We supply small filling lines to makers of household cleaners. Their staff still fit and tighten trigger sprayers by hand, so we need an automatic bottle capping machine for them.

1. Volume is 60 machines a year, each set up to a customer's sample bottle.
2. Cap 10 bottles a minute. One operator serves the machine and also packs the finished bottles.
3. The sample bottle is 90 mm across and 202 mm high, with a 28/410 neck, and weighs up to 1 kg filled. The sprayer's collar seats 186 mm above the base. Bottles up to 40 mm taller, with the same sprayer, must run after adjustment.
4. The sprayer weighs 35 g. Its collar is 32 mm across and 18 mm high, and its dip tube is 180 mm long and often curved. From the collar's axis the nozzle reaches 62 mm and the tail 35 mm. The trigger hangs to 9 mm above the collar's lower edge.
5. Sprayers arrive loose in cartons. They are tipped in over an edge no higher than 1.1 m and are not sorted by hand.
6. Tightening torque can be set up to 3 N m.
7. Bottles arrive from the filler and leave in line, standing 855 mm above the floor.
8. The whole machine fits within 3.6 m along the line, 2.6 m across it and 2.2 m in height, and weighs no more than 750 kg.
9. Supply is 220 V single phase, 900 W, with air at 6 to 8 bar.
10. Water-based cleaner gets spilt, and the machine is wiped down daily.
11. One stop control cuts all drives and air, and no heavy part may drop.
12. Motors, rolling bearings and other actuators are catalogue items, so that the first machines reach customers this season.
13. The maker is a small packaging-machine shop. It can't carry moulds or press tools for this run, and one fitter sets up each machine.

**Design reasoning**

**What a 180 mm tube does to a capper**

An ordinary cap can be wiped off a chute by the passing bottle. This one trails a curved tube that must enter the neck first. The bottle has to stand still, and the tube needs guiding until its tip is inside. Ten a minute allows 6 s for each bottle.

| Choice | Taken | Alternative | Why the alternative loses |
|---|---|---|---|
| Bringing the two together | Lower the sprayer 259 mm | Lift the bottle | An open, full 1 kg bottle would leave its guides; the sprayer weighs 35 g |
| Tightening | Chuck from above, on the collar | Friction wheels at the sides | Under the trigger a wheel finds only 9 mm of the collar's height |
| Heads | One | Two | One cycles in 6.0 s; a second repeats slide, spindle and clamps for speed nobody asked for |
| Vertical drive | Servo and ball screw | Air cylinder | The head stops at several heights in a cycle; a plain cylinder has two |
| Sorting | Vibrating bowl | Hand-filled magazine | 600 sprayers an hour would tie up the operator |
| Loading | Belt elevator with hopper | Tip into the bowl | The bowl's rim stands at about 1.4 m, over the 1.1 m limit |

This gives four units: a cabinet with an open guard frame, a slat conveyor through it, a bowl on its own stand, and an elevator behind.

**Six seconds for one bottle**

- Locate the bottle, fetch and grip the sprayer: 2.1 s
- Straighten the tube and enter the neck: 1.2 s
- Lower, turn and tighten: 1.5 s
- Release and return: 1.2 s

The longest head move is 259 mm in 0.7 s, an average of 370 mm/s. The screw's 16 mm lead gives 450 mm/s at 1,690 rpm. I estimate its whip limit at 1,780 rpm, so there is little speed left to gain. That is only 5% in hand on an estimate: the screw's maker must confirm it before release, or a 20 × 20 screw take its place, which needs 1,350 rpm.

**Getting the tube into the neck**

Collars ride on a slotted track at 1,300 mm with their tubes hanging, 63 mm clear of the bottles. Two air pins release one sprayer at a time. A gripper on two 12 mm rods carries it 200 mm to the spindle's axis. At full reach the rods overhang 334 mm and sag about 0.3 mm under 10 N (FL³/3EI for both).

Two acetal fingers then close into an 8 mm ring round the 4 mm tube. They stroke down it to 25 mm above the tip. Head and ring descend together until the tip is 14 mm inside the mouth, and the fingers open.

**Holding a collar under an overhanging head**

Three long fingers pass the sprayer's head and reach in to the collar. Open by 16°, their pads stand at least 38 mm from the axis, outside the 35 mm tail. A proximity switch finds the angle at which a gap between fingers faces the track, so the nozzle can enter.

The chuck hangs on a stem that gives 8 mm, so the collar can follow its thread. Air on the 10 mm spigot gives 47 N, the spring 10 to 24 N and the weight about 9 N. The bottle therefore sees 65 to 80 N, well below the 450 N of the head's drive.

Two rubber-faced jaws hold the neck. The rear one pushes 377 N against its stop and sets the axis. The front one is regulated to 300 N so that it can't push the rear jaw back. That force acts 160 mm from the front stand and twists it with 48 N m, so stand and arm are weldments.

**Force needed and force available**

| Axis | Needs | Has |
|---|---|---|
| Head | 8 kg × (9.8 + 4) m/s² = 110 N, or 80 N pressing | 450 N (1.27 N m × 2π / 0.016 m × 0.9), with brake |
| Tube guide | 3 kg × 13.8 m/s² = 41 N | 450 N, with brake |
| Spindle | 3 N m | 6 N m after a 5:1 gearbox |
| Collar grip | 3 N m | 3 × 220 N × 0.5 × 16 mm = 5.3 N m |
| Neck grip | 3 N m | 2 × 300 N × 0.5 × 14 mm = 4.2 N m |
| Conveyor | 38 kg × 9.8 × 0.5 × 0.05 m = 9 N m | 26 N m |

The masses are estimates. A friction of 0.5 allows for damp rubber. Head and tube guide share two size 15 rails 220 mm apart. The spindle stands 130 mm in front of the rail seats, so pressing at 80 N loads the blocks with about 10 N m.

**Sorting without hands**

A magnet pulls the bowl down on leaning leaf springs, which turn the pull into a twist: 1,400 N × 0.175 m × tan 35° gives about 170 N m. At full throw the disc moves 0.32 mm vertically, within the 1 mm air gap.

The base is a 60 mm steel disc of 92 kg. A heavier one would leave more of the twist to the bowl, but doubling it would use up the whole margin between the estimated 660 kg and the 750 kg limit.

At the top, a jet and a finger separate the sprayers and swing their tubes behind. Two rails carry those that lie the right way, and the tube drops through a slot. The others fall back to the ramp below. I expect about half to be turned back.

**Pieces for a shop without press tools**

| Pieces | Material | Process and what it asks |
|---|---|---|
| Cabinet and guard | 304 tube, 50 × 50 × 3, one rail 25 × 50 | Sawn, drilled, welded; square ends |
| Deck | 304, 10 mm | Laser cut, tapped; thick enough to thread |
| Walls, doors, conveyor sides | 304 sheet, 2 to 2.5 mm | Laser cut, doors and channels bent; clinch nuts carry the threads |
| Head column, carriages, spindle housing | 6061-T6 | Sawn and milled; rail seats cut in the bars, dowels at both ends |
| Spindle; chuck stem | 304; chromed C45 | Turned |
| Chuck fingers | 304, 12 mm | Laser cut, drilled; flat profile |
| Guide fingers, gate pins, slide rail | Acetal | Milled or turned |
| Bowl walls and ramps | 304 sheet, 2 mm | Cut, rolled, welded; each half-turn ramp gets six light creases instead of a pressed helix |
| Leaf springs | Spring steel, 3 mm | Cut, drilled |
| Bowl stand | S235 tube, 40 × 3 | Welded, painted |
| Elevator frame | 304 tube | Welded |

Servos, ball screws, profile rails, cylinders, worm gearmotors, slat chain, air chuck and controls are bought.

**Taller bottles**

Two handwheels raise the track by up to 90 mm. The neck clamps rise 50 mm in slots. Long studs under the bowl and elevator let both follow. The transfer beam is unclamped and slid up first.

**Cables, building and service**

Cables enter the deck through sealed collars 18 mm high, above spilt liquid. A drag chain serves the head, and the tube guide's hoses roll in a loop behind the screws. Lines to the track have slack for its highest setting.

The cabinet is welded first and takes its electrical plate. Then come column and head, conveyor, gates, front clamp, track and transfer, and doors; bowl and elevator are placed last, and then cables and hoses are run. For service, four screws free the door mullion and the electrical plate comes out at the front.

**Check against the brief**

| Need | Verdict |
|---|---|
| 60 a year, no moulds or press tools | Met for tools, as the table of pieces shows; 60 a year is more than one a week, and the shop's hours for each machine are still to be worked out |
| 10 a minute, one operator | To be tested: the 6.0 s head cycle gives 10 with nothing in hand, so steps must overlap, such as gripping the next sprayer while the head returns; the feeder is estimated at 30 while its bowl runs, less the pauses for the elevator |
| Sample bottle, and 40 mm taller | Met for the sample bottle: the head can go down 265 mm and needs 259. For the tallest, clamps and track rise far enough, but the tube guide, at its top stop, starts 25 mm lower on the tube: to be tested with curved tubes |
| No hand sorting | To be tested with crowds and curved tubes |
| Loading edge 1.1 m | Met: 960 mm, or 1,000 mm when set for the tallest bottle |
| 3 N m | Met for the drive; the neck grip needs a friction of at least 0.36, to be tested with wet bottles, as is the accuracy of the current limit |
| Line height 855 mm | Met: the slats lie at 855 mm |
| 3.6 × 2.6 × 2.2 m | Met as drawn: 3.19 × 2.27 × 1.94 m, which leaves the hood 0.26 m of height |
| 750 kg | Estimated 660 kg before the guard is closed in; to be weighed complete |
| 220 V, 900 W | Not met by rating: the gearmotors, the magnet and the 24 V supply total about 830 W, before the three servos of 400 W each. The PLC's relays let the 90 W elevator and the bowl run only by turns, at some cost in feeding rate; that leaves 900 − 740 = 160 W for the servos and for the gearmotors' losses, as their ratings are shaft power; whether it is enough is to be tested. Before release each drive's draw must be summed at its real load; if that passes 900 W, the PLC must also pause the bowl while the head rises or falls, which frees up to 400 W |
| Air at 6 to 8 bar | Met; regulated to 6 bar, with slightly less at the valves when the supply is at its lowest |
| Spills and wiping | Met for wiping; the deck's tapped holes go right through, so, with 220 V parts beneath, their screws go in with thread sealant, and their tightness against spills is to be tested; the rear wall has vent slots and the doors have no seals, so no hosing |
| Stop control | Met by the circuit: contactor and air drop out, brakes hold both slides, of which the heavier asks 8 kg × 9.8 × 0.016 m / 2π = 0.2 N m, on a 1.27 N m motor; a gripped sprayer may fall |
| Catalogue motors, rolling bearings, actuators | Met; the track's plain acetal bushes are turned in the shop. Delivery this season is open until the suppliers give their times |
| One fitter | To be tested; the 92 kg drive base needs a hoist |

Two weak spots remain. Guarding is missed: the frame is open, so hands can reach moving parts. Before release it must get clear panes, a hood over the head, whose motor rises above the frame, and tunnels where bottles enter and leave, so that hands stay out, with switches in the stop circuit on all that opens; their weight comes off the 90 kg margin. Still to be worked out are the tunnels' length against an arm's reach, the opening for the track, which rises by up to 90 mm, a hood that leaves the handwheels free, and front doors that clear the screen box. The model has none of these parts. The bowl's sorting fence must stand within about 5 mm of its place, and a sprayer arriving tube first can wedge, so the fitter tunes it with real sprayers while it is only tacked, and then has it welded.

design.py (build123d, millimetres) builds the pieces and their assembly, and ends with product, the parts list, where each made piece names the folder of its shop programs. Part 1 of 6:

FILE: design.py
"""Single-head capper for trigger-spray bottles, with its conveyor, bowl feeder and elevator."""

import math
from contextlib import contextmanager
from functools import cache, partial

from build123d import *


X, Y, Z = Vector(1, 0, 0), Vector(0, 1, 0), Vector(0, 0, 1)
BOTH = (-1, 1)

# Metric fasteners
PITCH = {3: 0.5, 4: 0.7, 5: 0.8, 6: 1, 8: 1.25, 10: 1.5, 12: 1.75, 16: 2, 22: 1.5}
CLEARANCE = {3: 3.4, 4: 4.5, 5: 5.5, 6: 6.6, 8: 9, 10: 11, 12: 13.5, 16: 17.5}
COUNTERBORE = {4: 8, 5: 10, 6: 11, 8: 15, 10: 18}
CLINCH = {3: (4.2, 6.3, 1.5), 4: (5.4, 7.9, 2), 5: (6.4, 8.7, 2), 6: (8.7, 11, 4)}  # self-clinching nuts: hole, body and height
RIVET_NUTS, RIVET_NUT_HEAD = {5: (7, 11.9, 5.5), 6: (9, 13.9, 6.5)}, 0.6  # hole, length under the head and length of thread
LEAD_IN, PRESS, DOWEL_D, DOWEL_L = 0.5, 0.02, 5, 16
BEARINGS = {6000: (10, 26, 8, 15.1), 6001: (12, 28, 8, 17.1), 6004: (20, 42, 12, 27)}  # bore, outside, width, inner ring

# Cabinet and guard: the origin lies on the floor under its front left corner
CAB_W, CAB_D, CAB_Z, GUARD_Z = 1100, 640, 120, 1730
TUBE, TUBE_WALL, FOOT_PLATE_T, POST_CAP_T = 50, 3, 16, 2
DECK_Z, DECK_T, SKIN_T, SKIN_LAP = 660, 10, 2, 0.5  # a wall laps into the tubes' round corners, flush outside
OPENING_Z = (CAB_Z + TUBE, DECK_Z - DECK_T - TUBE)
DOOR_GAP, DOOR_T, DOOR_LIP = 2, 2, 18
DOOR_W, DOOR_H = CAB_W / 2 - TUBE - 1.5 * DOOR_GAP, OPENING_Z[1] - OPENING_Z[0] - 2 * DOOR_GAP
DOOR_Z = sum(OPENING_Z) / 2
HINGE_X, HINGE_Y, HINGE_DZ, HINGE_ARM, HINGE_ROWS, HINGE_T = TUBE + DOOR_GAP / 2, -6, 148, 17, 14, 4
LOCK_X, LOCK_CUT = 47, (22, 76)
CASTOR_X, CASTOR_Y, CASTOR_PLATE, CASTOR_HOLES = 150, 55, (100, 90, 10), (60, 50)
GLANDS = [(510, 300), (510, 220), (510, 380)]  # y, z on the left wall
WALL_GROMMET, REGULATOR_AT, PLUG_AT = (380, 555), (545, 560), (420, 800)
DECK_GROMMETS = {"belt": (200, 230), "gates": (430, 235), "sensors": (875, 160), "chain": (1026, 455), "transfer": (492, 480), "column": (808, 555)}
PANEL_Y, PANEL_X, PANEL_Z, PANEL_T = 608, (70, 1030), (195, 580), 2  # the electrical plate and what it carries
PANEL_STUDS = [(x, z) for x in (85, 1015) for z in (210, 565)]
DIN_X, DIN_Z = (110, 560), (490, 290)
DRIVE_X, INVERTER_X, DRIVE_Z, DRIVE_LUGS = (620, 690, 760), (850, 945), 460, 86
VALVES_AT, VALVES, VALVE_PITCH, EARTH_AT = (790, 265), 12, 20, (110, 225)

# Conveyor
LINE_Y, SLAT_Z, SLAT_W, SLAT_T, SLAT_PITCH = 350, 855, 114.3, 4, 38.1  # slat chain 820-K450
CONV_X, CONV_W, CONV_Z, CONV_T, CONV_LIP, SPLICE_X, SPLICE_T = (-1415, 1755), 130, (718, 848), 2.5, 22, -428, 5
WHEEL_R, IDLER_X, SPROCKET_X, SHAFT_D = 49, -1350, 1660, 20
WHEEL_DROP, DEAD_PLATE_X = 2, SPROCKET_X + 25  # over a wheel the slats rise and fall so far about their level; the dead plate's edge clears their corners
WHEEL_Z = SLAT_Z - SLAT_T - WHEEL_DROP - WHEEL_R
WHEEL_W, SPROCKET_W, SPROCKET_TEETH, SLAT_HINGE = 64, 40, 8, (44, 11)  # with the width and depth that the slats' hinges need
KEYWAY, HUB_KEYWAY = (32, 6, 3.5), (6.06, 12.8)  # DIN 6885 for a 20 shaft: length, width and depth in the shaft; width and reach in the hub
SHOES_X, SHOE_Z, SHOE_L, SHOE_T, RETURN_Z = (-1000, -525, -327, 110, 500, 1010, 1545), 731, 80, 15, WHEEL_Z - WHEEL_R - SLAT_T  # the return run's shoes
SPACERS = [(x, 822) for x in (-1000, -327, 130, 500, 1150, 1545)] + [(x, SHOE_Z) for x in SHOES_X]
SPLICE_HOLES = [(SPLICE_X + s * 30, z) for s in BOTH for z in (SHOE_Z, 782, 831)]
SPLICES = {"Splice plate": (770, CONV_Z[1] - 8), "Splice strip": (CONV_Z[0] + 6, SHOE_Z + 7)}  # the return run passes between them
CONV_FEET_X, CONV_FOOT_Z, CONV_FOOT_OUT = (50, 1072), (732, 760), 28
LEG_X, LEG_Y, LEG_Z, LIGHT_TUBE, LIGHT_WALL = -1205, 90, 110, 40, 2
TAKE_UP_HOLES = [(IDLER_X + s * 20, WHEEL_Z - 10 + t * 26) for s in BOTH for t in BOTH]
HOUSING_H, HOUSING_PCD, GEARBOX_HOLES = 17.5, 60, [(s * 60, t * 20) for s in BOTH for t in BOTH]
GUIDE_X, GUIDE_Z, GUIDE_GAP, GUIDE_H = (-1425, 1730), 934, 94, 46
CLAMPS_X, CLAMP_OUT, CLAMP_Z, CLAMP_ROWS = (-1116, -105, 597, 1460), 30, 795, 26
INFEED_SENSOR_X, SENSOR_HOLES = -445, 25.4

# Bottle and sprayer, with a 28/410 neck
BOTTLE_D, BOTTLE_H, NECK_D, NECK_PITCH, COLLAR_D, COLLAR_H, DIP_TUBE = 90, 202, 28, 25.4 / 6, 32, 18, 180
BOTTLES_X = [1333 + 96 * k for k in range(4)]
SEAT_Z, TRACK_Z = 1041, 1300  # the collar's underside on the bottle and on the track

# Head column: sizes from the spindle's axis, heights from the floor
HEAD_X = 870
RAIL_X, RAIL_Y, RAIL_L, RAIL_H, RAIL_PITCH, BLOCK_HOLES = 110, 130, 960, 28, 60, 26  # profile rail 15
SCREW_X, SCREW_Y, SCREW_LEAD = 60, 134, 16  # ball screw 16 x 16
COLUMN_Z, COLUMN_X, COLUMN_BACK, BAR_W, BAR_T, CHEEK_T, PLATE_T = (680, 1724), 135, 235, 50, 20, 15, 20
COLUMN_MID = sum(COLUMN_Z) / 2
RAIL_MID, RAIL_SEAT = COLUMN_MID + 10, (16, 2)  # the milled seat's width and depth
COLUMN_TOP = COLUMN_Z[1] + PLATE_T
CHEEK_SCREWS_Z = [COLUMN_MID + 240 * k for k in range(-2, 3)]
COLUMN_FOOT = [(s * 105, y) for s in BOTH for y in (88, 195)]
COLUMN_WAY = (DECK_GROMMETS["column"][0] - HEAD_X, DECK_GROMMETS["column"][1] - LINE_Y, 36)  # x, y and bore of the cables' way
HEAD_EARTH_AT, DECK_EARTH_AT = (47, -20), (110, 520)
STOOL_H, STOOL_W, SERVO_HOLES = 64, 64, 49.5  # 60 mm servo flange: pilot 50, bolt circle 70
CARRIAGE_W, CARRIAGE_H, CARRIAGE_T = 280, 60, 12
CARRIAGE_Y = RAIL_Y - RAIL_H - CARRIAGE_T
HEAD_Z, HEAD_RANGE, GUIDE_SLIDE_Z, GUIDE_RANGE = 1562, (-265, 90), 1134, (-10, 215)
NUT_BLOCK_Z, NUT_FLANGE_T, NUT_HOLES = (-24, 30), 10, [(s * 10.5, t * 18.2) for s in BOTH for t in BOTH]
NUT_SCREWS = [(s * 15, t * 13) for s in BOTH for t in BOTH]
BUMPER_D = 16
BRACKET_Z, BRACKET_W, BRACKET_SCREWS_X, GUSSET_X = HEAD_Z + 10, 120, (-30, 0, 30), 54
HOUSING_W, HOUSING_Z, GEAR_HOLES = 68, 1462, 56
UPPER_BEARING_Z, CHUCK_Z, CHUCK_D, CHUCK_PCD, CHUCK_PILOT = 1526, (1392, 1445), 62, 46, 12
RACE_D, RACE_L, SEAL_D, SEAL_W, SHIM_T = 25, 38.5, 35, 6, 1  # the rotary union
FLOAT, STEM_D, STEM_L, STEM_FLANGE_T, STEM_SLOT, FLOAT_SPRING = 8, 14, 38, 8, (4.05, 2), (0.8, 7.5, 8, 22, 28)  # the chuck's float; its spring's wire, outside, coils, fitted and free length
SPIGOT_D, SPIGOT_L = 10, 17  # the stem's thin end, whose O-ring passes clear of the dog screws' holes
JAW_Z, JAW_R, JAW_PIVOT, JAW_SWING = 1372, 37, (24, 1399), 16  # open, the toes stand outside the sprayer's tail
FINGER_T, FINGER_W, PAD_T, PAD_R = 10, 12, 3, COLLAR_D / 2 - 1
CHAIN_X, CHAIN_W, CHAIN_T, CHAIN_R, CHAIN_Z = 176, 36, 22, 38, (1000, 1600)
PIVOT_X, PIVOT_Y, LEVER_Z = 11, 76, 1078
NECK_Z, NECK_H, NECK_REACH, NECK_STROKE, NECK_HOLES, NECK_PAD = 1028, 25, 42, 30, (44, (20, 55)), (27.2, 35)
NECK_OUT = {1: NECK_REACH + NECK_STROKE, -1: NECK_REACH + NECK_STROKE - 5}  # the rear jaw bottoms on the axis; the front one has 5 mm in hand
NECK_BED_Z, NECK_RISE = NECK_Z - NECK_H / 2, 50  # both clamps go up so far in their slots, for taller bottles

# Stand of the front neck clamp, and the three gates
STAND_X, STAND_Y, STAND_ROD, STAND_TOP, HANGER_Y = 1030, (115, 215), 25, 1175, 255  # a capped bottle passes the hanger whichever way its nozzle points
STAND_FOOT = [(STAND_X, 165), (STAND_X + 17, 86), (STAND_X - 17, 86)]
GATE_Y, GATE_Z, GATE_W, GATE_STROKE, GATE_SLOTS, GATE_PIN, GATE_FOOT_T = 236, 882, 56, 30, 13, 14, 6
GATE_HOLD = 42  # a pin's tip stops 20 short of the line, and so holds a bottle's axis this far behind its own
GATES_X = (768 - GATE_HOLD - BOTTLE_D // 2, 768, HEAD_X + GATE_HOLD)  # the first enters the gap behind the bottle at the second; the last stops it under the spindle

# Height adjusters, cap track and transfer
ADJUSTERS = {"front": (240, 150), "rear": (288, 470)}
BAR_TOP = GUARD_Z + RIVET_NUT_HEAD
ROD_D, ROD_X, ROD_TOP, SOCKET_PCD = 30, 137, BAR_TOP - PLATE_T, 64
SLIDER_Z, SLIDER_T, SLIDER_W, SLIDER_RANGE, ARMS_X, LIFT_LEAD = 1272, 30, 56, (-10, 90), (-64, 74, 197), 4
BUSH_FLANGE, SHAFT_COLLAR_H = 16, 16
TRACK_X, TRACK_T, TRACK_PLATE_Z, TRACK_IN, SLOT_W = (-258, 715), 12, (1248, 1298), 18, 8
ROLLER_D, BELT_T, BELT_W, ROLLERS_X, TRACK_MOTOR, TRACK_PULLEY_D, TRACK_MOTOR_HOLES = 40, 2, 12, (-232, 688), (225, 1175), 44, 73.5
ROLLER_Z, GEAR_OFFSET = TRACK_Z - BELT_T - ROLLER_D / 2, 18  # a frame 90 gearhead's shaft stands 18 off its middle
TRACK_SHAFT = (TRACK_MOTOR[0], TRACK_MOTOR[1] + GEAR_OFFSET)
SNUB_X, SNUB_Z = TRACK_PULLEY_D / 2 + BELT_T + ROLLER_D / 2, ROLLER_Z - ROLLER_D - BELT_T
BED_SCREWS_X, TABS_X, TAB_ROWS, TAB_T = (-180, 150, 390, 630), (-215, -30, 560), (1275, 1313), 8
TOP_GUIDE_X, TOP_GUIDE_Z, HOLDER_X, HOLDER_SLOTS, HOLDER_TOP = (-165, 490), (1346, 1388), (5, 125), (38, 68), (15, 60, 105)
TRACK_SENSORS_X, ESCAPE_STROKE, TOP_GUIDE_T, FLARE, FLARE_W = (-130, 465), 15, 15, 30, 12  # angle and width of the lead-ins
ESCAPES_X = {"escapement": 689, "hold-back": 601}  # one stops the first collar; the other enters between its trigger and the next collar
HEAD_GUIDE_X, HEAD_GUIDE_SCREWS_X, HEAD_GUIDE_H, HEAD_LANE = (500, 618), (525, 585), 28, 29
COVER_RAIL_X, COVER_RAIL_Z, COVER_RAIL_LEAD, COVER_RAIL_SCREWS_X = (-165, 695), (1368, 1378), 8, (-100, -33, 250, 430)  # 2 over the heads
TRANSFER_Z, TRANSFER_H, TRANSFER_X, TRANSFER_STROKE, TRANSFER_RODS_Y, PUSHER_X = 1527, 54, (380, 450), 200, 30, 584
PICK_Z, PICK_JAW, PICK_STROKE, PICK_FINGER_T, SPRAYER_W = (1425, 1487), 16, 5, 3, 24
PICK_FOOT, PICK_FLARE = (22, 75), (12, 4)  # the fingers' flat, from the gripper's middle; length and spread of their lead-ins

# Screen box: its section as y, z
BOX_X, BOX_W, BOX_T = 340, 226, 2
BOX_SECTION, BOX_LIP = [(112, 1260), (95, 1260), (-45, 1120), (-28, 1080), (112, 1080)], 22
BOX_CLAMP_Z, SCREEN_CUT, SCREEN_AT, BUTTONS_AT, BUTTON_PITCH = 1200, (192, 138), 82, 180, 80

# Bowl feeder: sizes from the bowl's axis
BOWL_AT = (-812, -150)
TABLE_X, TABLE_Y, TABLE_Z, TABLE_T, TABLE_RAIL_Z = (-1283, -543), (-510, 190), 850, 6, 282
CONTROLLER_AT, CONTROLLER = (-1188, -440), (160, 130, 86)
TABLE_LEAD_Y, CLIPS_X, CLIP_REACH, CLIP_T = -435, {-1: -887, 1: -645}, 30, 3  # the controller's lead, and its clips by the side where each one's screw stands
TABLE_EARTH_AT, DRIVE_EARTH_AT = (-1085, -440), (-62, -128)
MOUNT_R, MOUNT_H, MOUNT_ANGLES = 205, 40, (90, 210, 330)
DRIVE_D, DRIVE_BASE_Z, COVER_Z, COVER_T = 500, (890, 950), (938, 1100), 1.5
COVER_D = DRIVE_D + 0.8
DISC_D, DISC_Z = 440, (1084, 1104)
LEAF_R, LEAF_LEAN, LEAF, LEAF_HOLES, LEAF_ANGLES, SEAT_H, SEAT_L = 175, 35, (60, 128, 3), (15, 48), (30, 150, 270), 38, 75
LEAF_PACK, LEAF_WAIST, WAIST_R, BOWL_THROW = 3, 24, 37, 0.15  # leaves in a pack, their waist and its radius, and the twist each way against the base
MAGNET_H, AIR_GAP, DRIVE_WAY = 105, 1, (-110, -110)
BOWL_T, BOWL_FLOOR_T, BOWL_R, BOWL_GROWTH, BOWL_RISE = 2, 6, 322, 32, 48  # radius and height gained in half a turn
BOWL_Z = DISC_Z[1] + BOWL_FLOOR_T
BOWL_BANK, BOWL_FACET, CREASE_R, BOWL_STEP, BOWL_SINK = 6, 30, 2, 1, 8  # outward bank, angle from crease to crease and their radius, step down at a joint, and the foot's depth under the floor
RIM_H, RIM_STEP, RIM_LOW_Z, RIM_STRIP, SEAM = 112, 121, 1402, (3, 10), 0.1
WIPER_ANGLE, WIPER_Z, WIPER_L, WIPER_T = 170, (1384, 1440), 100, 3
RIM_JET_ANGLE, RIM_JET_Z, RIM_JET_LUG = 52, 1385, (20, 6)
GUSSET_ANGLES = (6, 42, 82, 124, 166)
OUTLET_END, OUTLET_Z, OUTLET_W, OUTLET_H = TRACK_X[0] - 2, TRACK_Z + 1, 34, 60
SELECTOR_Z, SELECTOR_T, SELECTOR_H = OUTLET_Z + 1, 3, 80  # the selector's tooling
SLOT_IN, MOUTH_W, MOUTH_ANGLES, SPILL_END = 36, 30, (182, 220, 226), 234  # the slot's place from the wall; the mouth's start, and where it narrows
HEAD_RAILS = {"Tail rail": (14, 41, 250), "Nozzle rail": (63, 45, 228)}  # place from the wall, height and last angle
SET_DOWN_ANGLE, SET_DOWN = 224, (70, 7)  # middle, length and fall of the rails' run down
FENCE_R, FENCE_START, FENCE_H, SELECTOR_BRIDGE_ANGLE, SELECTOR_WALL_END, JET_ANGLE, JET_H = 403, 223, 66, 250, 258, 206, 43
TURNER_ANGLE, TURNER_SKEW, TURNER_L, TURNER_W, TURNER_Z, TURNER_T = 154, 30, 122, 12, (1340, 1388), 5

# Elevator: sizes from the top drum's axis
LIFT_AT, LIFT_SLOPE, LIFT_L, LIFT_BEAM, LIFT_IN = (-755, 620, 1645), 60, 1400, (-50, 1560), 165
DRUM_D, DRUM_W, LIFT_BELT_W, CLEAT_H, CLEAT_PITCH, BEAM_H = 60, 326, 315, 20, 200, 80
DRUM_WALL, DRUM_RIM, DRUM_END = 4, 14, 32
LIFT_BASE_Z, LIFT_LEGS_Y, LIFT_TIE_Z = 195, (660, 1340), 430
HOPPER_W, HOPPER_Z, HOPPER_BACK, HOPPER_LOW, HOPPER_T, FLAP_T = 740, (860, 960), 1650, 1290, 1.5, 2
CHUTE, CHUTE_KINK, CHUTE_SKEW = ((585, 1555), (170, 1404)), 636, 8  # it falls at 20 degrees and turns toward the bowl's middle
DRUM_GUARDS, DRUM_GUARD_OUT, DRUM_GUARD_END = {"Drum guard": (-1, HOPPER_LOW + 3), "Return guard": (1, 560)}, 80, LIFT_L + 60  # side and start
TAKE_UP_SLOT, JACK_X, JACK_Z, JACK_LUG = (45, 20.2), LIFT_IN + LIGHT_TUBE + 12, -48, (24, 30, 10)

# Materials and finishes
SS, ALU, STEEL, POM = "stainless steel 304", "aluminium 6061-T6", "mild steel S235", "acetal (POM)"
BRUSHED, ANODISED, BLACK, WHITE, BLUE = "stainless steel", "aluminium", "black plastic", "#e9edf2 paint", "#0b9be8 paint"
GREEN, CREAM, GREY, LIGHT_GREY = "#1fc48c plastic", "#e6e4dc paint", "#5b6775 paint", "#c9ccd0 plastic"


# ---------------------------------------------------------------- Features that the pieces share

CUT, KEEP = Mode.SUBTRACT, Mode.INTERSECT
UPRIGHT = (Align.CENTER, Align.CENTER, Align.MIN)
PIECES, MAKERS = {}, {}


def made(name, material, finish, **words):
    """Lists the function below as a piece that the shop makes."""
    return listed(name, {"folder": name.lower().replace(" ", "_").replace("-", "_"), "material": material, "finish": finish, **words})


def bought(name, sold_as, material, finish, grams, **words):
    """Lists the function below as a bought unit, or a part of one."""
    return listed(name, {"bought": sold_as, "material": material, "finish": finish, "grams": grams, **words})


def listed(name, entry):
    def keep(function):
        PIECES[name], MAKERS[name] = entry, cache(function)
        return function
    return keep


def threads(d, points, way, depth, male=False, pitch=None):
    return [{"male": male, "d": d, "pitch": pitch or PITCH[d], "from": list(Vector(p)), "to": list(Vector(p) + way * depth)} for p in points]


def pm(half, middle=0):
    return middle - half, middle + half


def square(side, z, x=0, y=0):
    return [(x + s * side / 2, y + t * side / 2, z) for s in BOTH for t in BOTH]


def circle(diameter, angles, z):
    return [(diameter / 2 * math.cos(math.radians(a)), diameter / 2 * math.sin(math.radians(a)), z) for a in angles]


def across(axis, at):
    """The sketch plane square to an axis: y, z across X; x, z across Y; x, y across Z."""
    return Plane.YZ.offset(at) if axis == X else Plane.XZ.offset(-at) if axis == Y else Plane.XY.offset(at)


def block(x, y, z, radius=0, axis=Z, mode=Mode.ADD):
    """A box between limits, with its edges along the axis rounded."""
    spans = [sorted(s) for s in (x, y, z)]
    (u0, u1), (v0, v1) = [s for s, a in zip(spans, (X, Y, Z)) if a != axis]
    prism(axis, [(u0, v0, radius), (u1, v0, radius), (u1, v1, radius), (u0, v1, radius)], spans[(X, Y, Z).index(axis)], mode)


def prism(axis, corners, span, mode=Mode.ADD):
    """An outline extruded along an axis; a corner's third number is its radius."""
    with BuildSketch(across(axis, span[0])) as sketch:
        Polygon(*[c[:2] for c in corners], align=None)
        for u, v, radius in (c for c in corners if len(c) > 2 and c[2]):
            fillet(sketch.vertices().sort_by_distance((u, v, 0))[0], radius)
    extrude(sketch.sketch, amount=span[1] - span[0], dir=axis, mode=mode)


def folded(axis, path, t, span, radius=None):
    """Sheet bent along a path (its middle line); the inside radius is one thickness unless it is given."""
    r = radius or t
    points = [Vector(*p) for p in path]
    ways = [(b - a).normalized() for a, b in zip(points, points[1:])]
    left, right = [], []
    for p, a, b in zip(points, [ways[0], *ways], [*ways, ways[-1]]):
        out, turn = Z.cross(a + b) * (t / 2 / (1 + a.dot(b))), a.cross(b).Z
        radii = (0, 0) if abs(turn) < 1e-6 else (r, r + t) if turn > 0 else (r + t, r)
        left.append(((p + out).X, (p + out).Y, radii[0]))
        right.append(((p - out).X, (p - out).Y, radii[1]))
    prism(axis, right + left[::-1], span)


def revolved(profile, mode=Mode.ADD):
    """A half section, as radius and height, turned about z."""
    with BuildSketch(Plane.XZ) as sketch:
        Polygon(*profile, align=None)
    revolve(sketch.sketch, Axis.Z, mode=mode)


def rods(d, points, way, length, mode=Mode.ADD):
    with Locations(*[Plane(p, z_dir=way) for p in points]):
        Cylinder(d / 2, length, align=UPRIGHT, mode=mode)


def rod(d, z0, z1, mode=Mode.ADD):
    rods(d, [(0, 0, min(z0, z1))], Z, abs(z1 - z0), mode)


def holes(d, points, way, depth):
    rods(d, points, way, depth, CUT)


def clear(m, points, way, depth, sunk=0):
    """Clearance holes for metric screws, counterbored if sunk."""
    holes(CLEARANCE[m], points, way, depth)
    if sunk:
        holes(COUNTERBORE[m], points, way, sunk)


def tapped(m, points, way, depth):
    """Blind tapped holes, drilled three pitches deeper than the thread."""
    holes(m, points, way, depth)
    holes(m - PITCH[m], points, way, depth + 3 * PITCH[m])


def seat(d, points, way, depth):
    """A bore that fits, with a lead-in."""
    holes(d, points, way, depth)
    with Locations(*[Plane(p, z_dir=way) for p in points]):
        Cone(d / 2 + LEAD_IN, d / 2, LEAD_IN, align=UPRIGHT, mode=CUT)


def slots(axis, centres, length, width, angle, span):
    with BuildSketch(across(axis, span[0])) as sketch:
        with Locations(*centres):
            SlotOverall(length, width, rotation=angle)
    extrude(sketch.sketch, amount=span[1] - span[0], dir=axis, mode=CUT)


def hexagon(flats, z0, z1, mode=Mode.ADD):
    with BuildSketch(Plane.XY.offset(z0)) as sketch:
        RegularPolygon(flats / 2, 6, major_radius=False)
    extrude(sketch.sketch, amount=z1 - z0, mode=mode)


def tube(w, h, wall, z0, z1):
    """Rectangular tube along z."""
    block(pm(w / 2), pm(h / 2), (z0, z1), wall + 1)
    block(pm(w / 2 - wall), pm(h / 2 - wall), (z0, z1), 1, mode=CUT)


def plain_tube(size, wall, length):
    with BuildPart() as part:
        tube(size, size, wall, 0, length)
    return part.part


def plain_plate(w, h, t):
    with BuildPart() as part:
        block(pm(w / 2), pm(h / 2), (0, t))
    return part.part


def sleeve(d, bore, length):
    with BuildPart() as part:
        rod(d, 0, length)
        rod(bore, 0, length, CUT)
    return part.part


def tapped_bar(d, length, m, depth, ends=2):
    """Round bar along z, chamfered, with a tapped hole in the top or in both ends."""
    with BuildPart() as part:
        rod(d, 0, length)
        chamfer(part.edges().filter_by(GeomType.CIRCLE), 0.3)
        for z, way in ((length, -Z), (0, Z))[:ends]:
            tapped(m, [(0, 0, z)], way, depth)
    return part.part


# ---------------------------------------------------------------- Standard parts

def cap_screw(m, length):
    head, key = {3: (5.5, 2.5), 4: (7, 3), 5: (8.5, 4), 6: (10, 5), 8: (13, 6), 10: (16, 8), 12: (18, 10), 16: (24, 14)}[m]
    with BuildPart() as part:
        revolved([(0, -length), (m / 2 - 0.4, -length), (m / 2, 0.4 - length), (m / 2, 0), (head / 2, 0), (head / 2, 0.9 * m), (0.45 * head, m), (0, m)])
        hexagon(key, 0.45 * m, m, CUT)
    return part.part


def button_screw(m, length):
    head, high, key = {4: (7.6, 2.2, 2.5), 5: (9.5, 2.75, 3), 6: (10.5, 3.3, 4), 8: (14, 4.4, 5), 10: (17.5, 5.5, 6)}[m]
    with BuildPart() as part:
        revolved([(0, -length), (m / 2 - 0.4, -length), (m / 2, 0.4 - length), (m / 2, 0), (head / 2, 0), (head / 2, 0.15 * high), (0.42 * head, 0.55 * high), (0.25 * head, high), (0, high)])
        hexagon(key, 0.4 * high, high, CUT)
    return part.part


def set_screw(m, length):
    with BuildPart() as part:
        revolved([(0, -length), (m / 2 - 0.6, -length), (m / 2, 0.6 - length), (m / 2, 0), (0, 0)])
        hexagon(m / 2, -0.5 * m, 0, CUT)
    return part.part


def hex_screw(m, length):
    flats, high = {8: (13, 5.3)}[m]
    with BuildPart() as part:
        revolved([(0, -length), (m / 2 - 0.6, -length), (m / 2, 0.6 - length), (m / 2, 0), (0, 0)])
        hexagon(flats, 0, high)
    return part.part


SCREWS = {"Cap": ("ISO4762", cap_screw), "Button": ("ISO7380", button_screw), "Set": ("ISO4026", set_screw), "Hex": ("ISO4017", hex_screw)}


def nut(m, flats, high):
    with BuildPart() as part:
        hexagon(flats, 0, high)
        revolved([(m / 2, 0), (flats / 2, 0), (0.6 * flats, 0.1 * high), (0.6 * flats, 0.9 * high), (flats / 2, high), (m / 2, high)], KEEP)
    return part.part


def clinch_nut(m):
    hole, body, high = CLINCH[m]
    with BuildPart() as part:
        revolved([(m / 2, -0.9), (hole / 2, -0.9), (hole / 2, 0), (body / 2, 0), (body / 2, high), (m / 2, high)])
    return part.part


def rivet_nut(m):
    """The collar that folds up behind the wall is left out."""
    hole, length, thread = RIVET_NUTS[m]
    r, neck = hole / 2, 0.4 * hole
    with BuildPart() as part:
        revolved([(m / 2, -length), (r, -length), (r, 0), (r + 0.45, 0), (r + 0.45, RIVET_NUT_HEAD), (neck, RIVET_NUT_HEAD), (neck, thread - length), (m / 2, thread - length)])
    return part.part


for m, (_, length, thread) in RIVET_NUTS.items():
    bought(f"Rivet nut M{m}", f"blind rivet nut M{m}, reduced head, sheet 0.5-3", "stainless steel", "stainless steel", round(m ** 3 / 72, 1), threads=threads(m, [(0, 0, -length)], Z, thread))(partial(rivet_nut, m))


@bought("Earth lug", "crimp ring terminal M5 for the earth wire, 1.5-2.5 mm2", "copper, tinned", "tin", 0.8)
def make_earth_lug():
    with BuildPart() as part:
        rod(9.5, 0, 0.8)
        block((0, 9), pm(2), (0, 0.8))
        rods(4, [(7.3, 0, 2)], X, 8)
        rod(5.3, 0, 0.8, CUT)
    return part.part


for m in CLINCH:
    listed(f"Clinch nut M{m}", {"bought": f"CLINCH M{m}"})(partial(clinch_nut, m))
bought("Lock washer M5", "serrated lock washer M5, DIN 6798 A", "stainless steel", "stainless steel", 0.3)(partial(sleeve, 10, 5.3, 0.6))
listed("Nut M8", {"bought": "ISO4032 M8"})(partial(nut, 8, 13, 6.8))
listed("Nut M16", {"bought": "ISO4032 M16"})(partial(nut, 16, 24, 14.8))


@listed("Dowel", {"bought": f"ISO2338 {DOWEL_D}x{DOWEL_L}"})
def make_dowel():
    with BuildPart() as part:
        rod(DOWEL_D, 0, DOWEL_L)
        chamfer(part.edges().filter_by(GeomType.CIRCLE), LEAD_IN)
    return part.part


listed("Washer M6", {"bought": "ISO7089 M6"})(partial(sleeve, 12, 6.4, 1.6))
listed("Washer M8", {"bought": "ISO7089 M8"})(partial(sleeve, 16, 8.4, 1.6))
for number, (bore, outside, width, ring) in BEARINGS.items():
    listed(f"Bearing {number} inner", {"bought": f"BEARING {number}"})(partial(sleeve, ring, bore, width))
    listed(f"Bearing {number} outer", {"bought": f"BEARING {number}"})(partial(sleeve, outside, ring + 0.2, width))


def levelling_foot(stud):
    with BuildPart() as part:
        revolved([(0, 6), (39, 6), (40, 12), (32, 20), (14, 32), (10, 38), (8, 38), (8, 47 + stud), (0, 47 + stud)])
        hexagon(24, 38, 47)
    return part.part


STEEL_FOOT = "levelling foot M16 x 100, steel base 80, rubber pad, 800 kg"
bought("Steel foot", STEEL_FOOT, "stainless steel", "chrome", 420, threads=threads(16, [(0, 0, 47)], Z, 100, True))(partial(levelling_foot, 100))
bought("Foot pad", STEEL_FOOT, "rubber", "#f07a28 rubber", 35)(partial(sleeve, 78, 20, 6))
# The long studs let the bowl and the elevator follow the cap track over its whole height
TABLE_FOOT = "levelling foot M16 x 200, steel base 80, rubber pad, 800 kg"
bought("Table foot", TABLE_FOOT, "stainless steel", "chrome", 560, threads=threads(16, [(0, 0, 47)], Z, 200, True))(partial(levelling_foot, 200))
bought("Table foot pad", TABLE_FOOT, "rubber", "#f07a28 rubber", 35)(partial(sleeve, 78, 20, 6))
NYLON_FOOT = "levelling foot M16 x 250, nylon base 80, 800 kg"


@bought("Foot stud", NYLON_FOOT, "zinc steel", "zinc steel", 430, threads=threads(16, [(0, 0, 39)], Z, 250, True))
def make_foot_stud():
    with BuildPart() as part:
        rod(16, 14, 289)
        hexagon(24, 30, 39)
    return part.part


@bought("Foot base", NYLON_FOOT, "PA6", BLACK, 55)
def make_foot_base():
    with BuildPart() as part:
        revolved([(0, 0), (40, 0), (40, 8), (30, 18), (15, 28), (8, 28), (8, 14), (0, 14)])
    return part.part


@bought("Star knob", "star knob 50, M8 x 20 stud, DIN 6336", "PA6-GF30", BLACK, 45, threads=threads(8, [(0, 0, 0)], -Z, 20, True))
def make_star_knob():
    with BuildPart() as part:
        revolved([(0, -20), (4, -20), (4, 0), (9, 0), (10, 14), (25, 18), (25, 25), (21, 29), (0, 30)])
        holes(20, circle(56, range(0, 360, 72), 10), Z, 25)
    return part.part


@bought("Grommet", "sealing cable entry for a 30 hole, IP65, with a collar 18 high and a membrane for 12 cables", "rubber", "black rubber", 14)
def make_grommet():
    """It stands above what is spilt on the deck; the membrane, which closes on each cable, is left out."""
    with BuildPart() as part:
        revolved([(12, 18), (14, 18), (15, 4), (17, 3), (17, 0), (15, 0), (15, -DECK_T), (16, -DECK_T), (15, -DECK_T - 2), (12, -DECK_T - 2)])
    return part.part


def open_grommet(wall):
    with BuildPart() as part:
        revolved([(12, 2), (17, 2), (17, 0), (15, 0), (15, -wall), (16, -wall), (15, -wall - 2), (12, -wall - 2)])
    return part.part


bought("Wall grommet", "rubber grommet for a 30 hole in 2 mm sheet, bore 24", "rubber", "black rubber", 3)(partial(open_grommet, SKIN_T))
bought("Box grommet", "rubber grommet for a 30 hole in 3 mm sheet, bore 24", "rubber", "black rubber", 3)(partial(open_grommet, 3))


@bought("Cord grip", "push-in rubber cord grip for a 20 hole and a 9 cable", "rubber", "black rubber", 5)
def make_cord_grip():
    with BuildPart() as part:
        revolved([(4.5, 3), (13, 3), (13, 0), (10.1, 0), (10.1, -11), (9, -12), (4.5, -12)])
    return part.part


@bought("Photo sensor", "photoelectric sensor for clear objects, range set 50 to 300, 24 V PNP, 11 x 20 x 31", "PBT-GF30", "#e4e7ea plastic", 20)
def make_photo_sensor():
    """It lies on z = 0 and looks along +y."""
    with BuildPart() as part:
        block(pm(16), (-4, 16), (0, 11), 2)
        holes(3.2, [(s * SENSOR_HOLES / 2, 0, 0) for s in BOTH], Z, 11)
        block(pm(9), (15.5, 16), (2, 9), mode=CUT)
        rods(4, [(16, 5, 5.5), (16, 11, 5.5)], X, 1.5)
    return part.part


def air_cylinder(stroke):
    """ISO 6432, bore 20: the shoulder behind the nose lies on z = 0; a flow control stands in each port, toward +y."""
    back = -60 - stroke
    with BuildPart() as part:
        rod(21.3, back, 0)
        for z in (-16, back):
            block(pm(16), pm(16), (z, z + 16), 3)
            rods(11, [(0, 16, z + 8)], Y, 18)
        rod(22, 0, 20)
        rod(20, back + 16, -16, CUT)
        rod(8.2, -16, 20, CUT)
        rod(12, back, back + 3, CUT)
    return part.part


def air_cylinder_rod(stroke):
    with BuildPart() as part:
        rod(19.8, -44 - stroke, -16 - stroke)
        rod(8, -20 - stroke, 44)
    return part.part


for name, stroke, grams, fittings in (("Gate", GATE_STROKE, 145, "flow controls"), ("Transfer", TRANSFER_STROKE, 290, "adjustable air cushions at both ends, flow controls")):
    sold_as = f"round air cylinder 20 x {stroke}, with {fittings} and reed switches, 188 N at 6 bar"
    bought(f"{name} cylinder", sold_as, "aluminium", "aluminium", grams, threads=threads(22, [(0, 0, 0)], Z, 20, True))(partial(air_cylinder, stroke))
    bought(f"{name} piston", sold_as, "stainless steel", "chrome", 45 + 0.4 * stroke, threads=threads(8, [(0, 0, 24)], Z, 20, True))(partial(air_cylinder_rod, stroke))


def coupling(d, length, lower, upper):
    with BuildPart() as part:
        rod(d, 0, length)
        rod(lower, 0, length / 2, CUT)
        rod(upper, length / 2, length, CUT)
        for z in (0.3 * length, 0.66 * length):
            revolved([(d / 2 - 1.5, z), (d / 2, z), (d / 2, z + 1), (d / 2 - 1.5, z + 1)], CUT)
    return part.part


bought("Screw coupling", "disc coupling 32 x 36, clamp hubs 10 and 14", "aluminium", "aluminium", 60)(partial(coupling, 32, 36, 10, 14))
bought("Spindle coupling", "disc coupling 32 x 36, clamp hubs 14 and 14", "aluminium", "aluminium", 55)(partial(coupling, 32, 36, 14, 14))


def lock_nut(m, d, high):
    with BuildPart() as part:
        revolved([(m / 2, 0), (m / 2 + 2.5, 0), (d / 2, 1.5), (d / 2, high), (m / 2, high)])
        holes(4, circle(d, range(0, 360, 90), 0), Z, high)
    return part.part


bought("Lock nut M12", "self-locking bearing nut GUK M12 x 1", "steel", "blackened steel", 10, threads=threads(12, [(0, 0, 0)], Z, 7.6, pitch=1))(partial(lock_nut, 12, 21, 7.6))
bought("Lock nut M20", "self-locking bearing nut GUK M20 x 1", "steel", "blackened steel", 27, threads=threads(20, [(0, 0, 0)], Z, 8.4, pitch=1))(partial(lock_nut, 20, 32, 9.6))


@bought("Key", "round-ended feather key 6 x 6 x 32", "steel C45", "bright steel", 9)
def make_key():
    """It lies in a 20 shaft along z, toward +x."""
    with BuildPart() as part:
        with BuildSketch(across(X, 6.5)):
            SlotOverall(32, 6, rotation=90)
        extrude(amount=6)
    return part.part


def keyed_bore(z0, z1):
    rod(SHAFT_D, z0, z1, CUT)
    block((0, HUB_KEYWAY[1]), pm(HUB_KEYWAY[0] / 2), (z0, z1), mode=CUT)


WORM_OFFSET, WORM_Z = -30, 68


def worm_gearbox():
    """Its output flange lies on z = 0, round the shaft's axis; the motor hangs toward -y."""
    with BuildPart() as part:
        block(pm(68), pm(34), (0, 8), 6)
        rod(62, 8, 40)
        block((-52, 40), (-48, 44), pm(30, WORM_Z), 10)
        rods(90, [(WORM_OFFSET, -48, WORM_Z)], -Y, 20)
        clear(6, [(x, y, 0) for x, y in GEARBOX_HOLES], Z, 8)
        rod(30.2, 0, 100, CUT)
        rod(47, WORM_Z - 8.05, WORM_Z + 8.05, CUT)
    return part.part


def worm_output():
    with BuildPart() as part:
        rod(30, 36, 100)
        rod(46, WORM_Z - 8, WORM_Z + 8)
        keyed_bore(36, 100)
    return part.part


def worm_motor():
    with BuildPart() as part:
        at = lambda y: [(WORM_OFFSET, y, WORM_Z)]
        rods(90, at(-68), -Y, 16)
        rods(104, at(-84), -Y, 140)
        with Locations(Plane((WORM_OFFSET, -154, WORM_Z), z_dir=Y)):
            with PolarLocations(55, 20):
                Box(12, 3, 124)
        rods(124, at(-222), -Y, 78)
        fillet(part.edges().filter_by(GeomType.CIRCLE).sort_by(Axis.Y)[0], 18)
        block(pm(38, WORM_OFFSET), (-185, -100), (WORM_Z + 48, WORM_Z + 100), 5)
        rods(30, [(WORM_OFFSET - 50, -130, WORM_Z - 48)], -Y, 85)
    return part.part


for name, sold_as, paint, grams in (("Conveyor", "worm gear motor 30:1, 180 W 220 V, hollow shaft 20, 26 N m", "#0c50c8 paint", 4400), ("Elevator", "worm gear motor 50:1, 90 W 220 V, hollow shaft 20, 19 N m", GREY, 3600)):
    bought(f"{name} gearbox", sold_as, "aluminium", paint, 1500)(worm_gearbox)
    bought(f"{name} gear output", sold_as, "steel", "bright steel", 300)(worm_output)
    bought(f"{name} motor", sold_as, "aluminium", paint, grams)(worm_motor)


# ---------------------------------------------------------------- Cabinet, guard and doors

POST_Z = (CAB_Z + FOOT_PLATE_T, GUARD_Z - POST_CAP_T)
HINGE_HOLES_Z = [DOOR_Z + s * HINGE_DZ + t * HINGE_ROWS for s in BOTH for t in BOTH]
WALL_Z = (OPENING_Z[0] - SKIN_LAP, OPENING_Z[1] + SKIN_LAP)
REGULATOR_SCREWS = [(REGULATOR_AT[0] + s * 17, REGULATOR_AT[1] + 24) for s in BOTH]
HANGER_HOLES = [(x, s * 16) for x in (TUBE / 2, 68) for s in BOTH]


def post(side):
    with BuildPart() as part:
        tube(TUBE, TUBE, TUBE_WALL, *POST_Z)
        if side:
            holes(RIVET_NUTS[5][0], [(side * (HINGE_X - HINGE_ARM - TUBE / 2), -TUBE / 2, z) for z in HINGE_HOLES_Z], Y, TUBE_WALL)
    return part.part


@made("Left post", SS, BRUSHED)
def make_left_post():
    return post(1)


@made("Right post", SS, BRUSHED)
def make_right_post():
    return post(-1)


@made("Rear post", SS, BRUSHED)
def make_rear_post():
    return post(0)


@made("Long rail", SS, BRUSHED)
def make_long_rail():
    return plain_tube(TUBE, TUBE_WALL, CAB_W - 2 * TUBE)


@made("Narrow rail", SS, BRUSHED)
def make_narrow_rail():
    """The drag chain's loop rises past it."""
    with BuildPart() as part:
        tube(TUBE / 2, TUBE, TUBE_WALL, 0, CAB_D - 2 * TUBE)
    return part.part


@made("Short rail", SS, BRUSHED)
def make_short_rail():
    return plain_tube(TUBE, TUBE_WALL, CAB_D - 2 * TUBE)


@made("Hanger rail", SS, BRUSHED)
def make_hanger_rail():
    with BuildPart() as part:
        tube(TUBE, TUBE, TUBE_WALL, 0, CAB_D - 2 * TUBE)
        holes(RIVET_NUTS[6][0], [(0, -TUBE / 2, y + dy - TUBE) for _, y in ADJUSTERS.values() for _, dy in HANGER_HOLES[:2]], Y, TUBE_WALL)
    return part.part


def foot_plate(size):
    with BuildPart() as part:
        block(pm(size / 2), pm(size / 2), (0, FOOT_PLATE_T), 3)
        rod(16, 0, FOOT_PLATE_T, CUT)
    return part.part


@made("Post foot plate", SS, BRUSHED)
def make_post_foot_plate():
    return foot_plate(TUBE)


@made("Post cap", SS, BRUSHED)
def make_post_cap():
    with BuildPart() as part:
        block(pm(TUBE / 2), pm(TUBE / 2), (0, POST_CAP_T), 3)
    return part.part


def castor_holes(z):
    return [(s * CASTOR_HOLES[0] / 2, t * CASTOR_HOLES[1] / 2, z) for s in BOTH for t in BOTH]


@made("Castor plate", SS, BRUSHED)
def make_castor_plate():
    w, d, t = CASTOR_PLATE
    with BuildPart() as part:
        block(pm(w / 2), pm(d / 2), (0, t), 5)
        holes(8, castor_holes(0), Z, t)
    return part.part


CASTOR = "swivel castor, top plate 78 x 68, wheel 75 x 28 polyurethane, 120 kg"


@bought("Castor fork", CASTOR, "zinc steel", "zinc steel", 380)
def make_castor_fork():
    with BuildPart() as part:
        block(pm(39), pm(34), (-3, 0), 6)
        clear(8, castor_holes(0), -Z, 3)
        rod(50, -16, -3)
        prism(Y, [(20, -14), (-24, -14), (-42, -76, 9), (-20, -84, 9)], pm(18))
        block(pm(60), pm(15), (-90, -19), mode=CUT)
        rods(8, [(-30, -20, -70)], Y, 40)
    return part.part


@bought("Castor wheel", CASTOR, "PA6", BLACK, 110)
def make_castor_wheel():
    with BuildPart() as part:
        rods(75, [(-30, -14, -70)], Y, 28)
        fillet(part.edges().filter_by(GeomType.CIRCLE), 7)
        rods(20, [(-30, -15, -70)], Y, 30)
        holes(8, [(-30, -15, -70)], Y, 30)
    return part.part


def socket_holes(x, y, z):
    return [(x + dx, y + dy, z) for dx, dy, _ in circle(SOCKET_PCD, (45, 135, 225, 315), 0)]


def conveyor_foot_holes(z):
    return [(x + s * 12, LINE_Y + t * (CONV_W / 2 + CONV_FOOT_OUT), z) for x in CONV_FEET_X for t in BOTH for s in BOTH]


def gate_foot_holes(x, z):
    return [(x + s * 16, GATE_Y - 34, z) for s in BOTH]


@made("Deck", SS, BRUSHED)
def make_deck():
    with BuildPart() as part:
        block((0, CAB_W), (0, CAB_D), (0, DECK_T))
        for x in (0, CAB_W):
            for y in (0, CAB_D):
                block(pm(TUBE + 0.3, x), pm(TUBE + 0.3, y), (0, DECK_T), mode=CUT)
        holes(6, [p for x, y in ADJUSTERS.values() for s in BOTH for p in socket_holes(x + s * ROD_X, y, 0)], Z, DECK_T)
        holes(6, conveyor_foot_holes(0) + [p for x in GATES_X for p in gate_foot_holes(x, 0)], Z, DECK_T)
        holes(8, [(HEAD_X + x, LINE_Y + y, 0) for x, y in COLUMN_FOOT] + [(x, y, 0) for x, y in STAND_FOOT], Z, DECK_T)
        holes(30, [(x, y, 0) for x, y in DECK_GROMMETS.values()], Z, DECK_T)
        holes(5, [(*DECK_EARTH_AT, 0)], Z, DECK_T)
    return part.part


@made("Floor pan", SS, BRUSHED)
def make_floor_pan():
    return plain_plate(CAB_W - 2 * TUBE, CAB_D - 2 * TUBE, SKIN_T)


@made("Rear wall", SS, BRUSHED)
def make_rear_wall():
    """With four fields of vent slots behind the electrical plate."""
    with BuildPart() as part:
        block((TUBE - SKIN_LAP, CAB_W - TUBE + SKIN_LAP), (0, SKIN_T), WALL_Z)
        slots(Y, [(x, z + 16 * k) for x in (300, 800) for z in (230, 470) for k in range(5)], 200, 6, 0, (0, SKIN_T))
    return part.part


def side_wall():
    block((0, SKIN_T), (TUBE - SKIN_LAP, CAB_D - TUBE + SKIN_LAP), WALL_Z)


@made("Right wall", SS, BRUSHED)
def make_right_wall():
    with BuildPart() as part:
        side_wall()
    return part.part


@made("Left wall", SS, BRUSHED)
def make_left_wall():
    with BuildPart() as part:
        side_wall()
        holes(20.5, [(0, y, z) for y, z in GLANDS], X, SKIN_T)
        holes(30, [(0, *WALL_GROMMET)], X, SKIN_T)
        holes(CLINCH[5][0], [(0, y, z) for y, z in REGULATOR_SCREWS], X, SKIN_T)
    return part.part


def door(lock):
    """A pan that stands round its middle, with its hinges toward +x."""
    w, h, t = DOOR_W / 2, DOOR_H / 2, DOOR_T
    with BuildPart() as part:
        block(pm(w - 2 * t), (0, t), pm(h - 2 * t))
        for s in BOTH:
            folded(Z, [(s * (w - 5 * t), t / 2), (s * (w - t / 2), t / 2), (s * (w - t / 2), DOOR_LIP)], t, pm(h - 3 * t))
            folded(X, [(t / 2, s * (h - 5 * t)), (t / 2, s * (h - t / 2)), (DOOR_LIP, s * (h - t / 2))], t, pm(w - 3 * t))
        holes(CLINCH[5][0], [(w + DOOR_GAP / 2 - HINGE_ARM, 0, z - DOOR_Z) for z in HINGE_HOLES_Z], Y, t)
        if lock:
            block(pm(LOCK_CUT[0] / 2, LOCK_X - w), (0, t), pm(LOCK_CUT[1] / 2), 3, Y, CUT)
    return part.part


@made("Left door", SS, BRUSHED)
def make_left_door():
    return door(False)


@made("Right door", SS, BRUSHED)
def make_right_door():
    return door(True)


HINGE = "surface hinge 56 x 48, die-cast zinc, opens 180 degrees"


def hinge_leaf(side):
    """The pin stands on z; the leaf lies toward that side of x."""
    with BuildPart() as part:
        block((side * 5.9, side * 28), (-HINGE_Y - HINGE_T, -HINGE_Y), pm(24), 3 if side else 0, Y)
        for z0, z1 in ((-24, -12), (12, 24)) if side < 0 else ((-11.8, 11.8),):
            rod(11, z0, z1)
            block((0, side * 10), (-HINGE_Y - HINGE_T, 5.5), (z0, z1))
        rod(5 if side < 0 else 5.1, -24, 24, Mode.ADD if side < 0 else CUT)
        clear(5, [(side * HINGE_ARM, -HINGE_Y, s * HINGE_ROWS) for s in BOTH], -Y, HINGE_T)
        holes(8.5, [(side * HINGE_ARM, -HINGE_Y, s * HINGE_ROWS) for s in BOTH], -Y, RIVET_NUT_HEAD)
    return part.part


bought("Hinge post leaf", HINGE, "zinc", "chrome", 45)(partial(hinge_leaf, -1))
bought("Hinge door leaf", HINGE, "zinc", "chrome", 35)(partial(hinge_leaf, 1))


DOOR_LOCK = "flush panel lock 28 x 86, quarter turn by key, with clamp bracket"
LOCK_AT, LOCK_DROP = (CAB_W / 2 + DOOR_GAP / 2 + LOCK_X, 0, DOOR_Z), 22
MULLION_Y, MULLION_T = DOOR_LIP + DOOR_T, 5  # the mullion and what shuts on it
MULLION_SCREWS = [(CAB_W / 2 + s * 12, z) for z in (OPENING_Z[0] + 10, OPENING_Z[1] - 10) for s in BOTH]
TONGUE_Y = MULLION_Y + MULLION_T + 0.5


@bought("Door lock", DOOR_LOCK, "zinc", "chrome", 110)
def make_door_lock():
    with BuildPart() as part:
        block(pm(14), (-3, 0), pm(43), 12, Y)
        block(pm(LOCK_CUT[0] / 2), (0, 20), pm(LOCK_CUT[1] / 2), 3, Y)
        block(pm(8), (-3, -2), (-5, 34), 6, Y, CUT)
        holes(12.1, [(0, -3, -LOCK_DROP)], Y, 23)
    return part.part


@bought("Lock barrel", DOOR_LOCK, "zinc", "chrome", 25, threads=threads(5, [(0, TONGUE_Y + 2.5, -LOCK_DROP)], -Y, 10))
def make_lock_barrel():
    with BuildPart() as part:
        rods(15, [(0, -3.05, -LOCK_DROP)], -Y, 1.5)
        rods(12, [(0, -4, -LOCK_DROP)], Y, 25)
        rods(16, [(0, 20.05, -LOCK_DROP)], Y, TONGUE_Y - 20.05)
        block(pm(4), (TONGUE_Y, TONGUE_Y + 2.5), pm(4, -LOCK_DROP))
        holes(5, [(0, TONGUE_Y + 2.5, -LOCK_DROP)], -Y, 10)
    return part.part


@bought("Lock tongue", "flat tongue 45 x 18 x 3 with an 8 mm square hole, for a panel lock", "zinc steel", "zinc steel", 20)
def make_lock_tongue():
    with BuildPart() as part:
        block(pm(9), (TONGUE_Y, TONGUE_Y + 3), (-LOCK_DROP - 45, 10 - LOCK_DROP), 6, Y)
        block(pm(4.05), (TONGUE_Y, TONGUE_Y + 3), pm(4.05, -LOCK_DROP), mode=CUT)
    return part.part


@made("Mullion", SS, BRUSHED)
def make_mullion():
    """The lock's tongue turns behind it; four screws free it when the electrical plate must come out."""
    with BuildPart() as part:
        block(pm(20, CAB_W / 2), (MULLION_Y, MULLION_Y + MULLION_T), (OPENING_Z[0] + 1, OPENING_Z[1] - 1), 3, Y)
        clear(6, [(x, MULLION_Y, z) for x, z in MULLION_SCREWS], Y, MULLION_T)
    return part.part


@made("Mullion lug", SS, BRUSHED)
def make_mullion_lug():
    with BuildPart() as part:
        block(pm(30), (0, 12), (0, 18))
        holes(6, [(x - CAB_W / 2, 0, z - OPENING_Z[0]) for x, z in MULLION_SCREWS[:2]], Y, 12)
    return part.part


@made("Door tab", SS, BRUSHED)
def make_door_tab():
    """On the left door's lip: the right door shuts it against the mullion."""
    with BuildPart() as part:
        block((CAB_W / 2 - 10, CAB_W / 2 + 15), (DOOR_LIP, MULLION_Y), pm(40, DOOR_Z + 100), 3, Y)
    return part.part

@bought("Cable gland", "cable gland M20, nickel-plated brass, with lock nut", "brass", "chrome", 40, threads=threads(20, [(0, 0, 0)], -Z, 8, True, 1.5))
def make_cable_gland():
    with BuildPart() as part:
        revolved([(6, -8), (10, -8), (10, 0), (18, 0), (18, 3), (11, 5), (11, 16), (8, 20), (6, 20)])
    return part.part


@bought("Gland nut", "lock nut M20 x 1.5 for a cable gland", "brass", "chrome", 8, threads=threads(20, [(0, 0, 0)], Z, 4, pitch=1.5))
def make_gland_nut():
    return nut(20, 26, 4)


@bought("Mains plug", "earthed mains plug 250 V 10 A, three pins", "PVC", BLACK, 45)
def make_mains_plug():
    with BuildPart() as part:
        prism(Z, [(0, -7), (25, -7), (35, -18, 4), (55, -18), (55, 18), (35, 18, 4), (25, 7), (0, 7)], (0, 24))
        for y, z in ((-8, 7), (8, 7), (0, 18)):
            block((55, 73), pm(0.75, y), pm(3.2, z))
    return part.part


@bought("Filter regulator", "air filter regulator G1/4 with gauge, pressure switch and dump valve, 0.8 MPa", "aluminium", "#dfe2e4 plastic", 420)
def make_filter_regulator():
    with BuildPart() as part:
        block((-3, 0), pm(25), (-20, 32), 3, X)
        clear(5, [(0, y - REGULATOR_AT[0], z - REGULATOR_AT[1]) for y, z in REGULATOR_SCREWS], -X, 3)
        block((-44, -3), pm(20), (-20, 14), 4)
        rods(34, [(-24, 0, -20)], -Z, 62)
        rods(22, [(-24, 0, 14)], Z, 24)
        rods(40, [(-44, 0, -22)], -X, 16)
        rods(14, [(-24, -32, 0)], Y, 64)
    return part.part


# ---------------------------------------------------------------- Electrical plate

DIN_SCREWS = [(x, z) for z in DIN_Z for x in (DIN_X[0] + 10, DIN_X[1] - 10)]
DRIVE_SCREWS = [(x, DRIVE_Z + s * DRIVE_LUGS) for x in (*DRIVE_X, *INVERTER_X) for s in BOTH]
VALVE_SCREWS = [(VALVES_AT[0] + s * (VALVES * VALVE_PITCH / 2 + 10), VALVES_AT[1] + t * 18) for s in BOTH for t in BOTH]


@made("Panel stud", SS, BRUSHED)
def make_panel_stud():
    return tapped_bar(16, CAB_D - SKIN_T - PANEL_Y - PANEL_T, 6, 12, 1)


@made("Electrical plate", "galvanised steel DX51D", "zinc steel")
def make_electrical_plate():
    with BuildPart() as part:
        block(PANEL_X, (0, PANEL_T), PANEL_Z, 5, Y)
        clear(6, [(x, 0, z) for x, z in PANEL_STUDS], Y, PANEL_T)
        holes(CLINCH[4][0], [(x, 0, z) for x, z in DIN_SCREWS + DRIVE_SCREWS + VALVE_SCREWS], Y, PANEL_T)
        holes(CLINCH[5][0], [(EARTH_AT[0], 0, EARTH_AT[1])], Y, PANEL_T)
    return part.part


@bought("DIN rail", "top-hat rail TS35 x 7.5, EN 60715, 450 long", "zinc steel", "zinc steel", 150)
def make_din_rail():
    with BuildPart() as part:
        half = [(-1, 12.5), (-7.5, 12.5), (-7.5, 17.5), (-6.5, 17.5), (-6.5, 13.5), (0, 13.5)]
        prism(X, half + [(y, -z) for y, z in half[::-1]], DIN_X)
        clear(4, [(x, 0, 0) for x, _ in DIN_SCREWS[:2]], -Y, 1)
    return part.part


def din_unit(w, h, d, poles):
    """A housing that clips on the rail, with a row of terminals above and below its front."""
    with BuildPart() as part:
        block(pm(w / 2), (-0.75 * d, -4), pm(h / 2))
        block(pm(w / 2), (-d, -4), pm(h / 4), 2, X)
        prism(X, [(-7.5, -17.5), (-6.5, -17.5), (-6.5, -17), (-4, -17.5), (-4, 17.5), (-6.5, 17), (-6.5, 17.5), (-7.5, 17.5)], pm(w / 2), CUT)
        holes(3.5, [((k + 0.5) * w / poles - w / 2, -0.75 * d, s * 0.38 * h) for k in range(poles) for s in BOTH], Y, 4)
    return part.part


DIN_UNITS = {  # rail, x, width, height, depth, terminals, grams, colour, sold as
    "Breaker": (0, 155, 36, 82, 76, 2, 220, "white plastic", "circuit breaker with 30 mA residual-current trip, 2 poles, C10, 230 V"),
    "Contactor": (0, 205, 45, 78, 90, 4, 350, "dark grey plastic", "contactor 12 A, coil 24 V, with mirror contact"),
    "Safety relay": (0, 250, 23, 100, 112, 3, 200, "yellow plastic", "safety relay, two channels, manual reset, 24 V"),
    "Power supply": (0, 300, 40, 125, 114, 4, 600, "aluminium", "DIN rail power supply 230 V to 24 V 5 A, 120 W"),
    "PLC": (0, 430, 175, 90, 86, 20, 750, LIGHT_GREY, "PLC 24 V, 24 inputs, 24 transistor outputs, 3 pulse axes"),
    "Terminal row": (1, 260, 200, 48, 50, 32, 400, "grey plastic", "row of 32 terminal blocks 2.5 mm2, with earth terminals"),
    "Relay row": (1, 440, 96, 76, 66, 6, 300, "blue plastic", "row of 6 interface relays 24 V, 6 A, for brakes and feeders"),
}
for name, (_, _, w, h, d, poles, grams, colour, sold_as) in DIN_UNITS.items():
    bought(name, sold_as, "PC-ABS V0", colour, grams)(partial(din_unit, w, h, d, poles))


def drive_unit(w, d):
    with BuildPart() as part:
        block(pm(w / 2), (-3, 0), pm(DRIVE_LUGS + 7))
        clear(4, [(0, 0, s * DRIVE_LUGS) for s in BOTH], -Y, 3)
        block(pm(w / 2), (-d, 0), pm(DRIVE_LUGS - 9), 3, Y)
        block(pm(w / 2 - 6), (-d, 1 - d), (45, 65), mode=CUT)
        for x, z in (((-16, -4), (-65, 10)), ((4, 16), (-65, -35)), ((4, 16), (-25, 25))):
            block(x, (-d - 12, -d), z)
        for k in range(6):
            block((w / 2 - 4, w / 2), pm(2, -15 - 9 * k), pm(DRIVE_LUGS - 9), mode=CUT)
    return part.part


bought("Servo drive", "AC servo drive 400 W, 220 V, 2.8 A, 8.4 A peak, with brake output and safe torque off", "PC-ABS V0", "dark grey plastic", 900)(partial(drive_unit, 45, 130))
bought("Inverter", "inverter 0.4 kW, 220 V, 2.5 A", "PC-ABS V0", BLACK, 800)(partial(drive_unit, 70, 120))
bought("Belt controller", "speed controller for a 40 W induction motor, 220 V", "PC-ABS V0", LIGHT_GREY, 350)(partial(drive_unit, 50, 90))


@bought("Valve bank", "manifold with twelve 5/2 solenoid valves, 24 V 2.5 W, G1/8, one with a sandwich regulator", "aluminium", "aluminium", 2050)
def make_valve_bank():
    with BuildPart() as part:
        block(pm(VALVES * VALVE_PITCH / 2 + 18), (-20, 0), pm(28))
        clear(4, [(x - VALVES_AT[0], 0, z - VALVES_AT[1]) for x, z in VALVE_SCREWS], -Y, 20)
        ports = [(k - (VALVES - 1) / 2) * VALVE_PITCH for k in range(VALVES)]
        for x in ports:
            block(pm(9, x), (-47, -20), (-28, 62))
        rods(11, [(x, -47, z) for x in ports for z in (-10, 10)], -Y, 12)
    return part.part


# ---------------------------------------------------------------- Conveyor: y is counted from its middle

SIDE_IN, SEAT_R, AXLE_D = CONV_W / 2 - CONV_T, (BEARINGS[6004][1] - PRESS) / 2, SHAFT_D + PRESS / 2
LIP_X = (IDLER_X + 62, SPROCKET_X - 62)
STRIP_L, STRIP_END, STRIP_IN = LIP_X[1] - LIP_X[0] - 20, 15, 11.5  # the wear strips, and where their screws stand
CAP_SCREWS = [(x, z) for x in (CONV_X[0] + 10, CONV_X[1] - 10) for z in (745, 825)]
INFEED_X = (CONV_X[0] + 24, CONV_X[0] + 94)
INFEED_SCREWS = [(x, 834) for x in (INFEED_X[0] + 10, INFEED_X[1] - 10)]


def housing_holes(z):
    return circle(HOUSING_PCD, (90, 210, 330), z)


def channel_nuts(side):
    """x and z of the clinch nuts inside a side's web, by their thread."""
    feet = [(x, z) for x in CONV_FEET_X for z in CONV_FOOT_Z]
    brackets = [(x, CLAMP_Z + s * CLAMP_ROWS) for x in CLAMPS_X for s in BOTH]
    gearbox = [(SPROCKET_X + x, WHEEL_Z + z) for x, z in GEARBOX_HOLES if side > 0]
    return {5: TAKE_UP_HOLES + CAP_SCREWS + INFEED_SCREWS, 6: feet + brackets + gearbox}


def leg_screws(side, z):
    return [(LEG_X + s * 32, side * (CONV_W / 2 - 15), z) for s in BOTH]
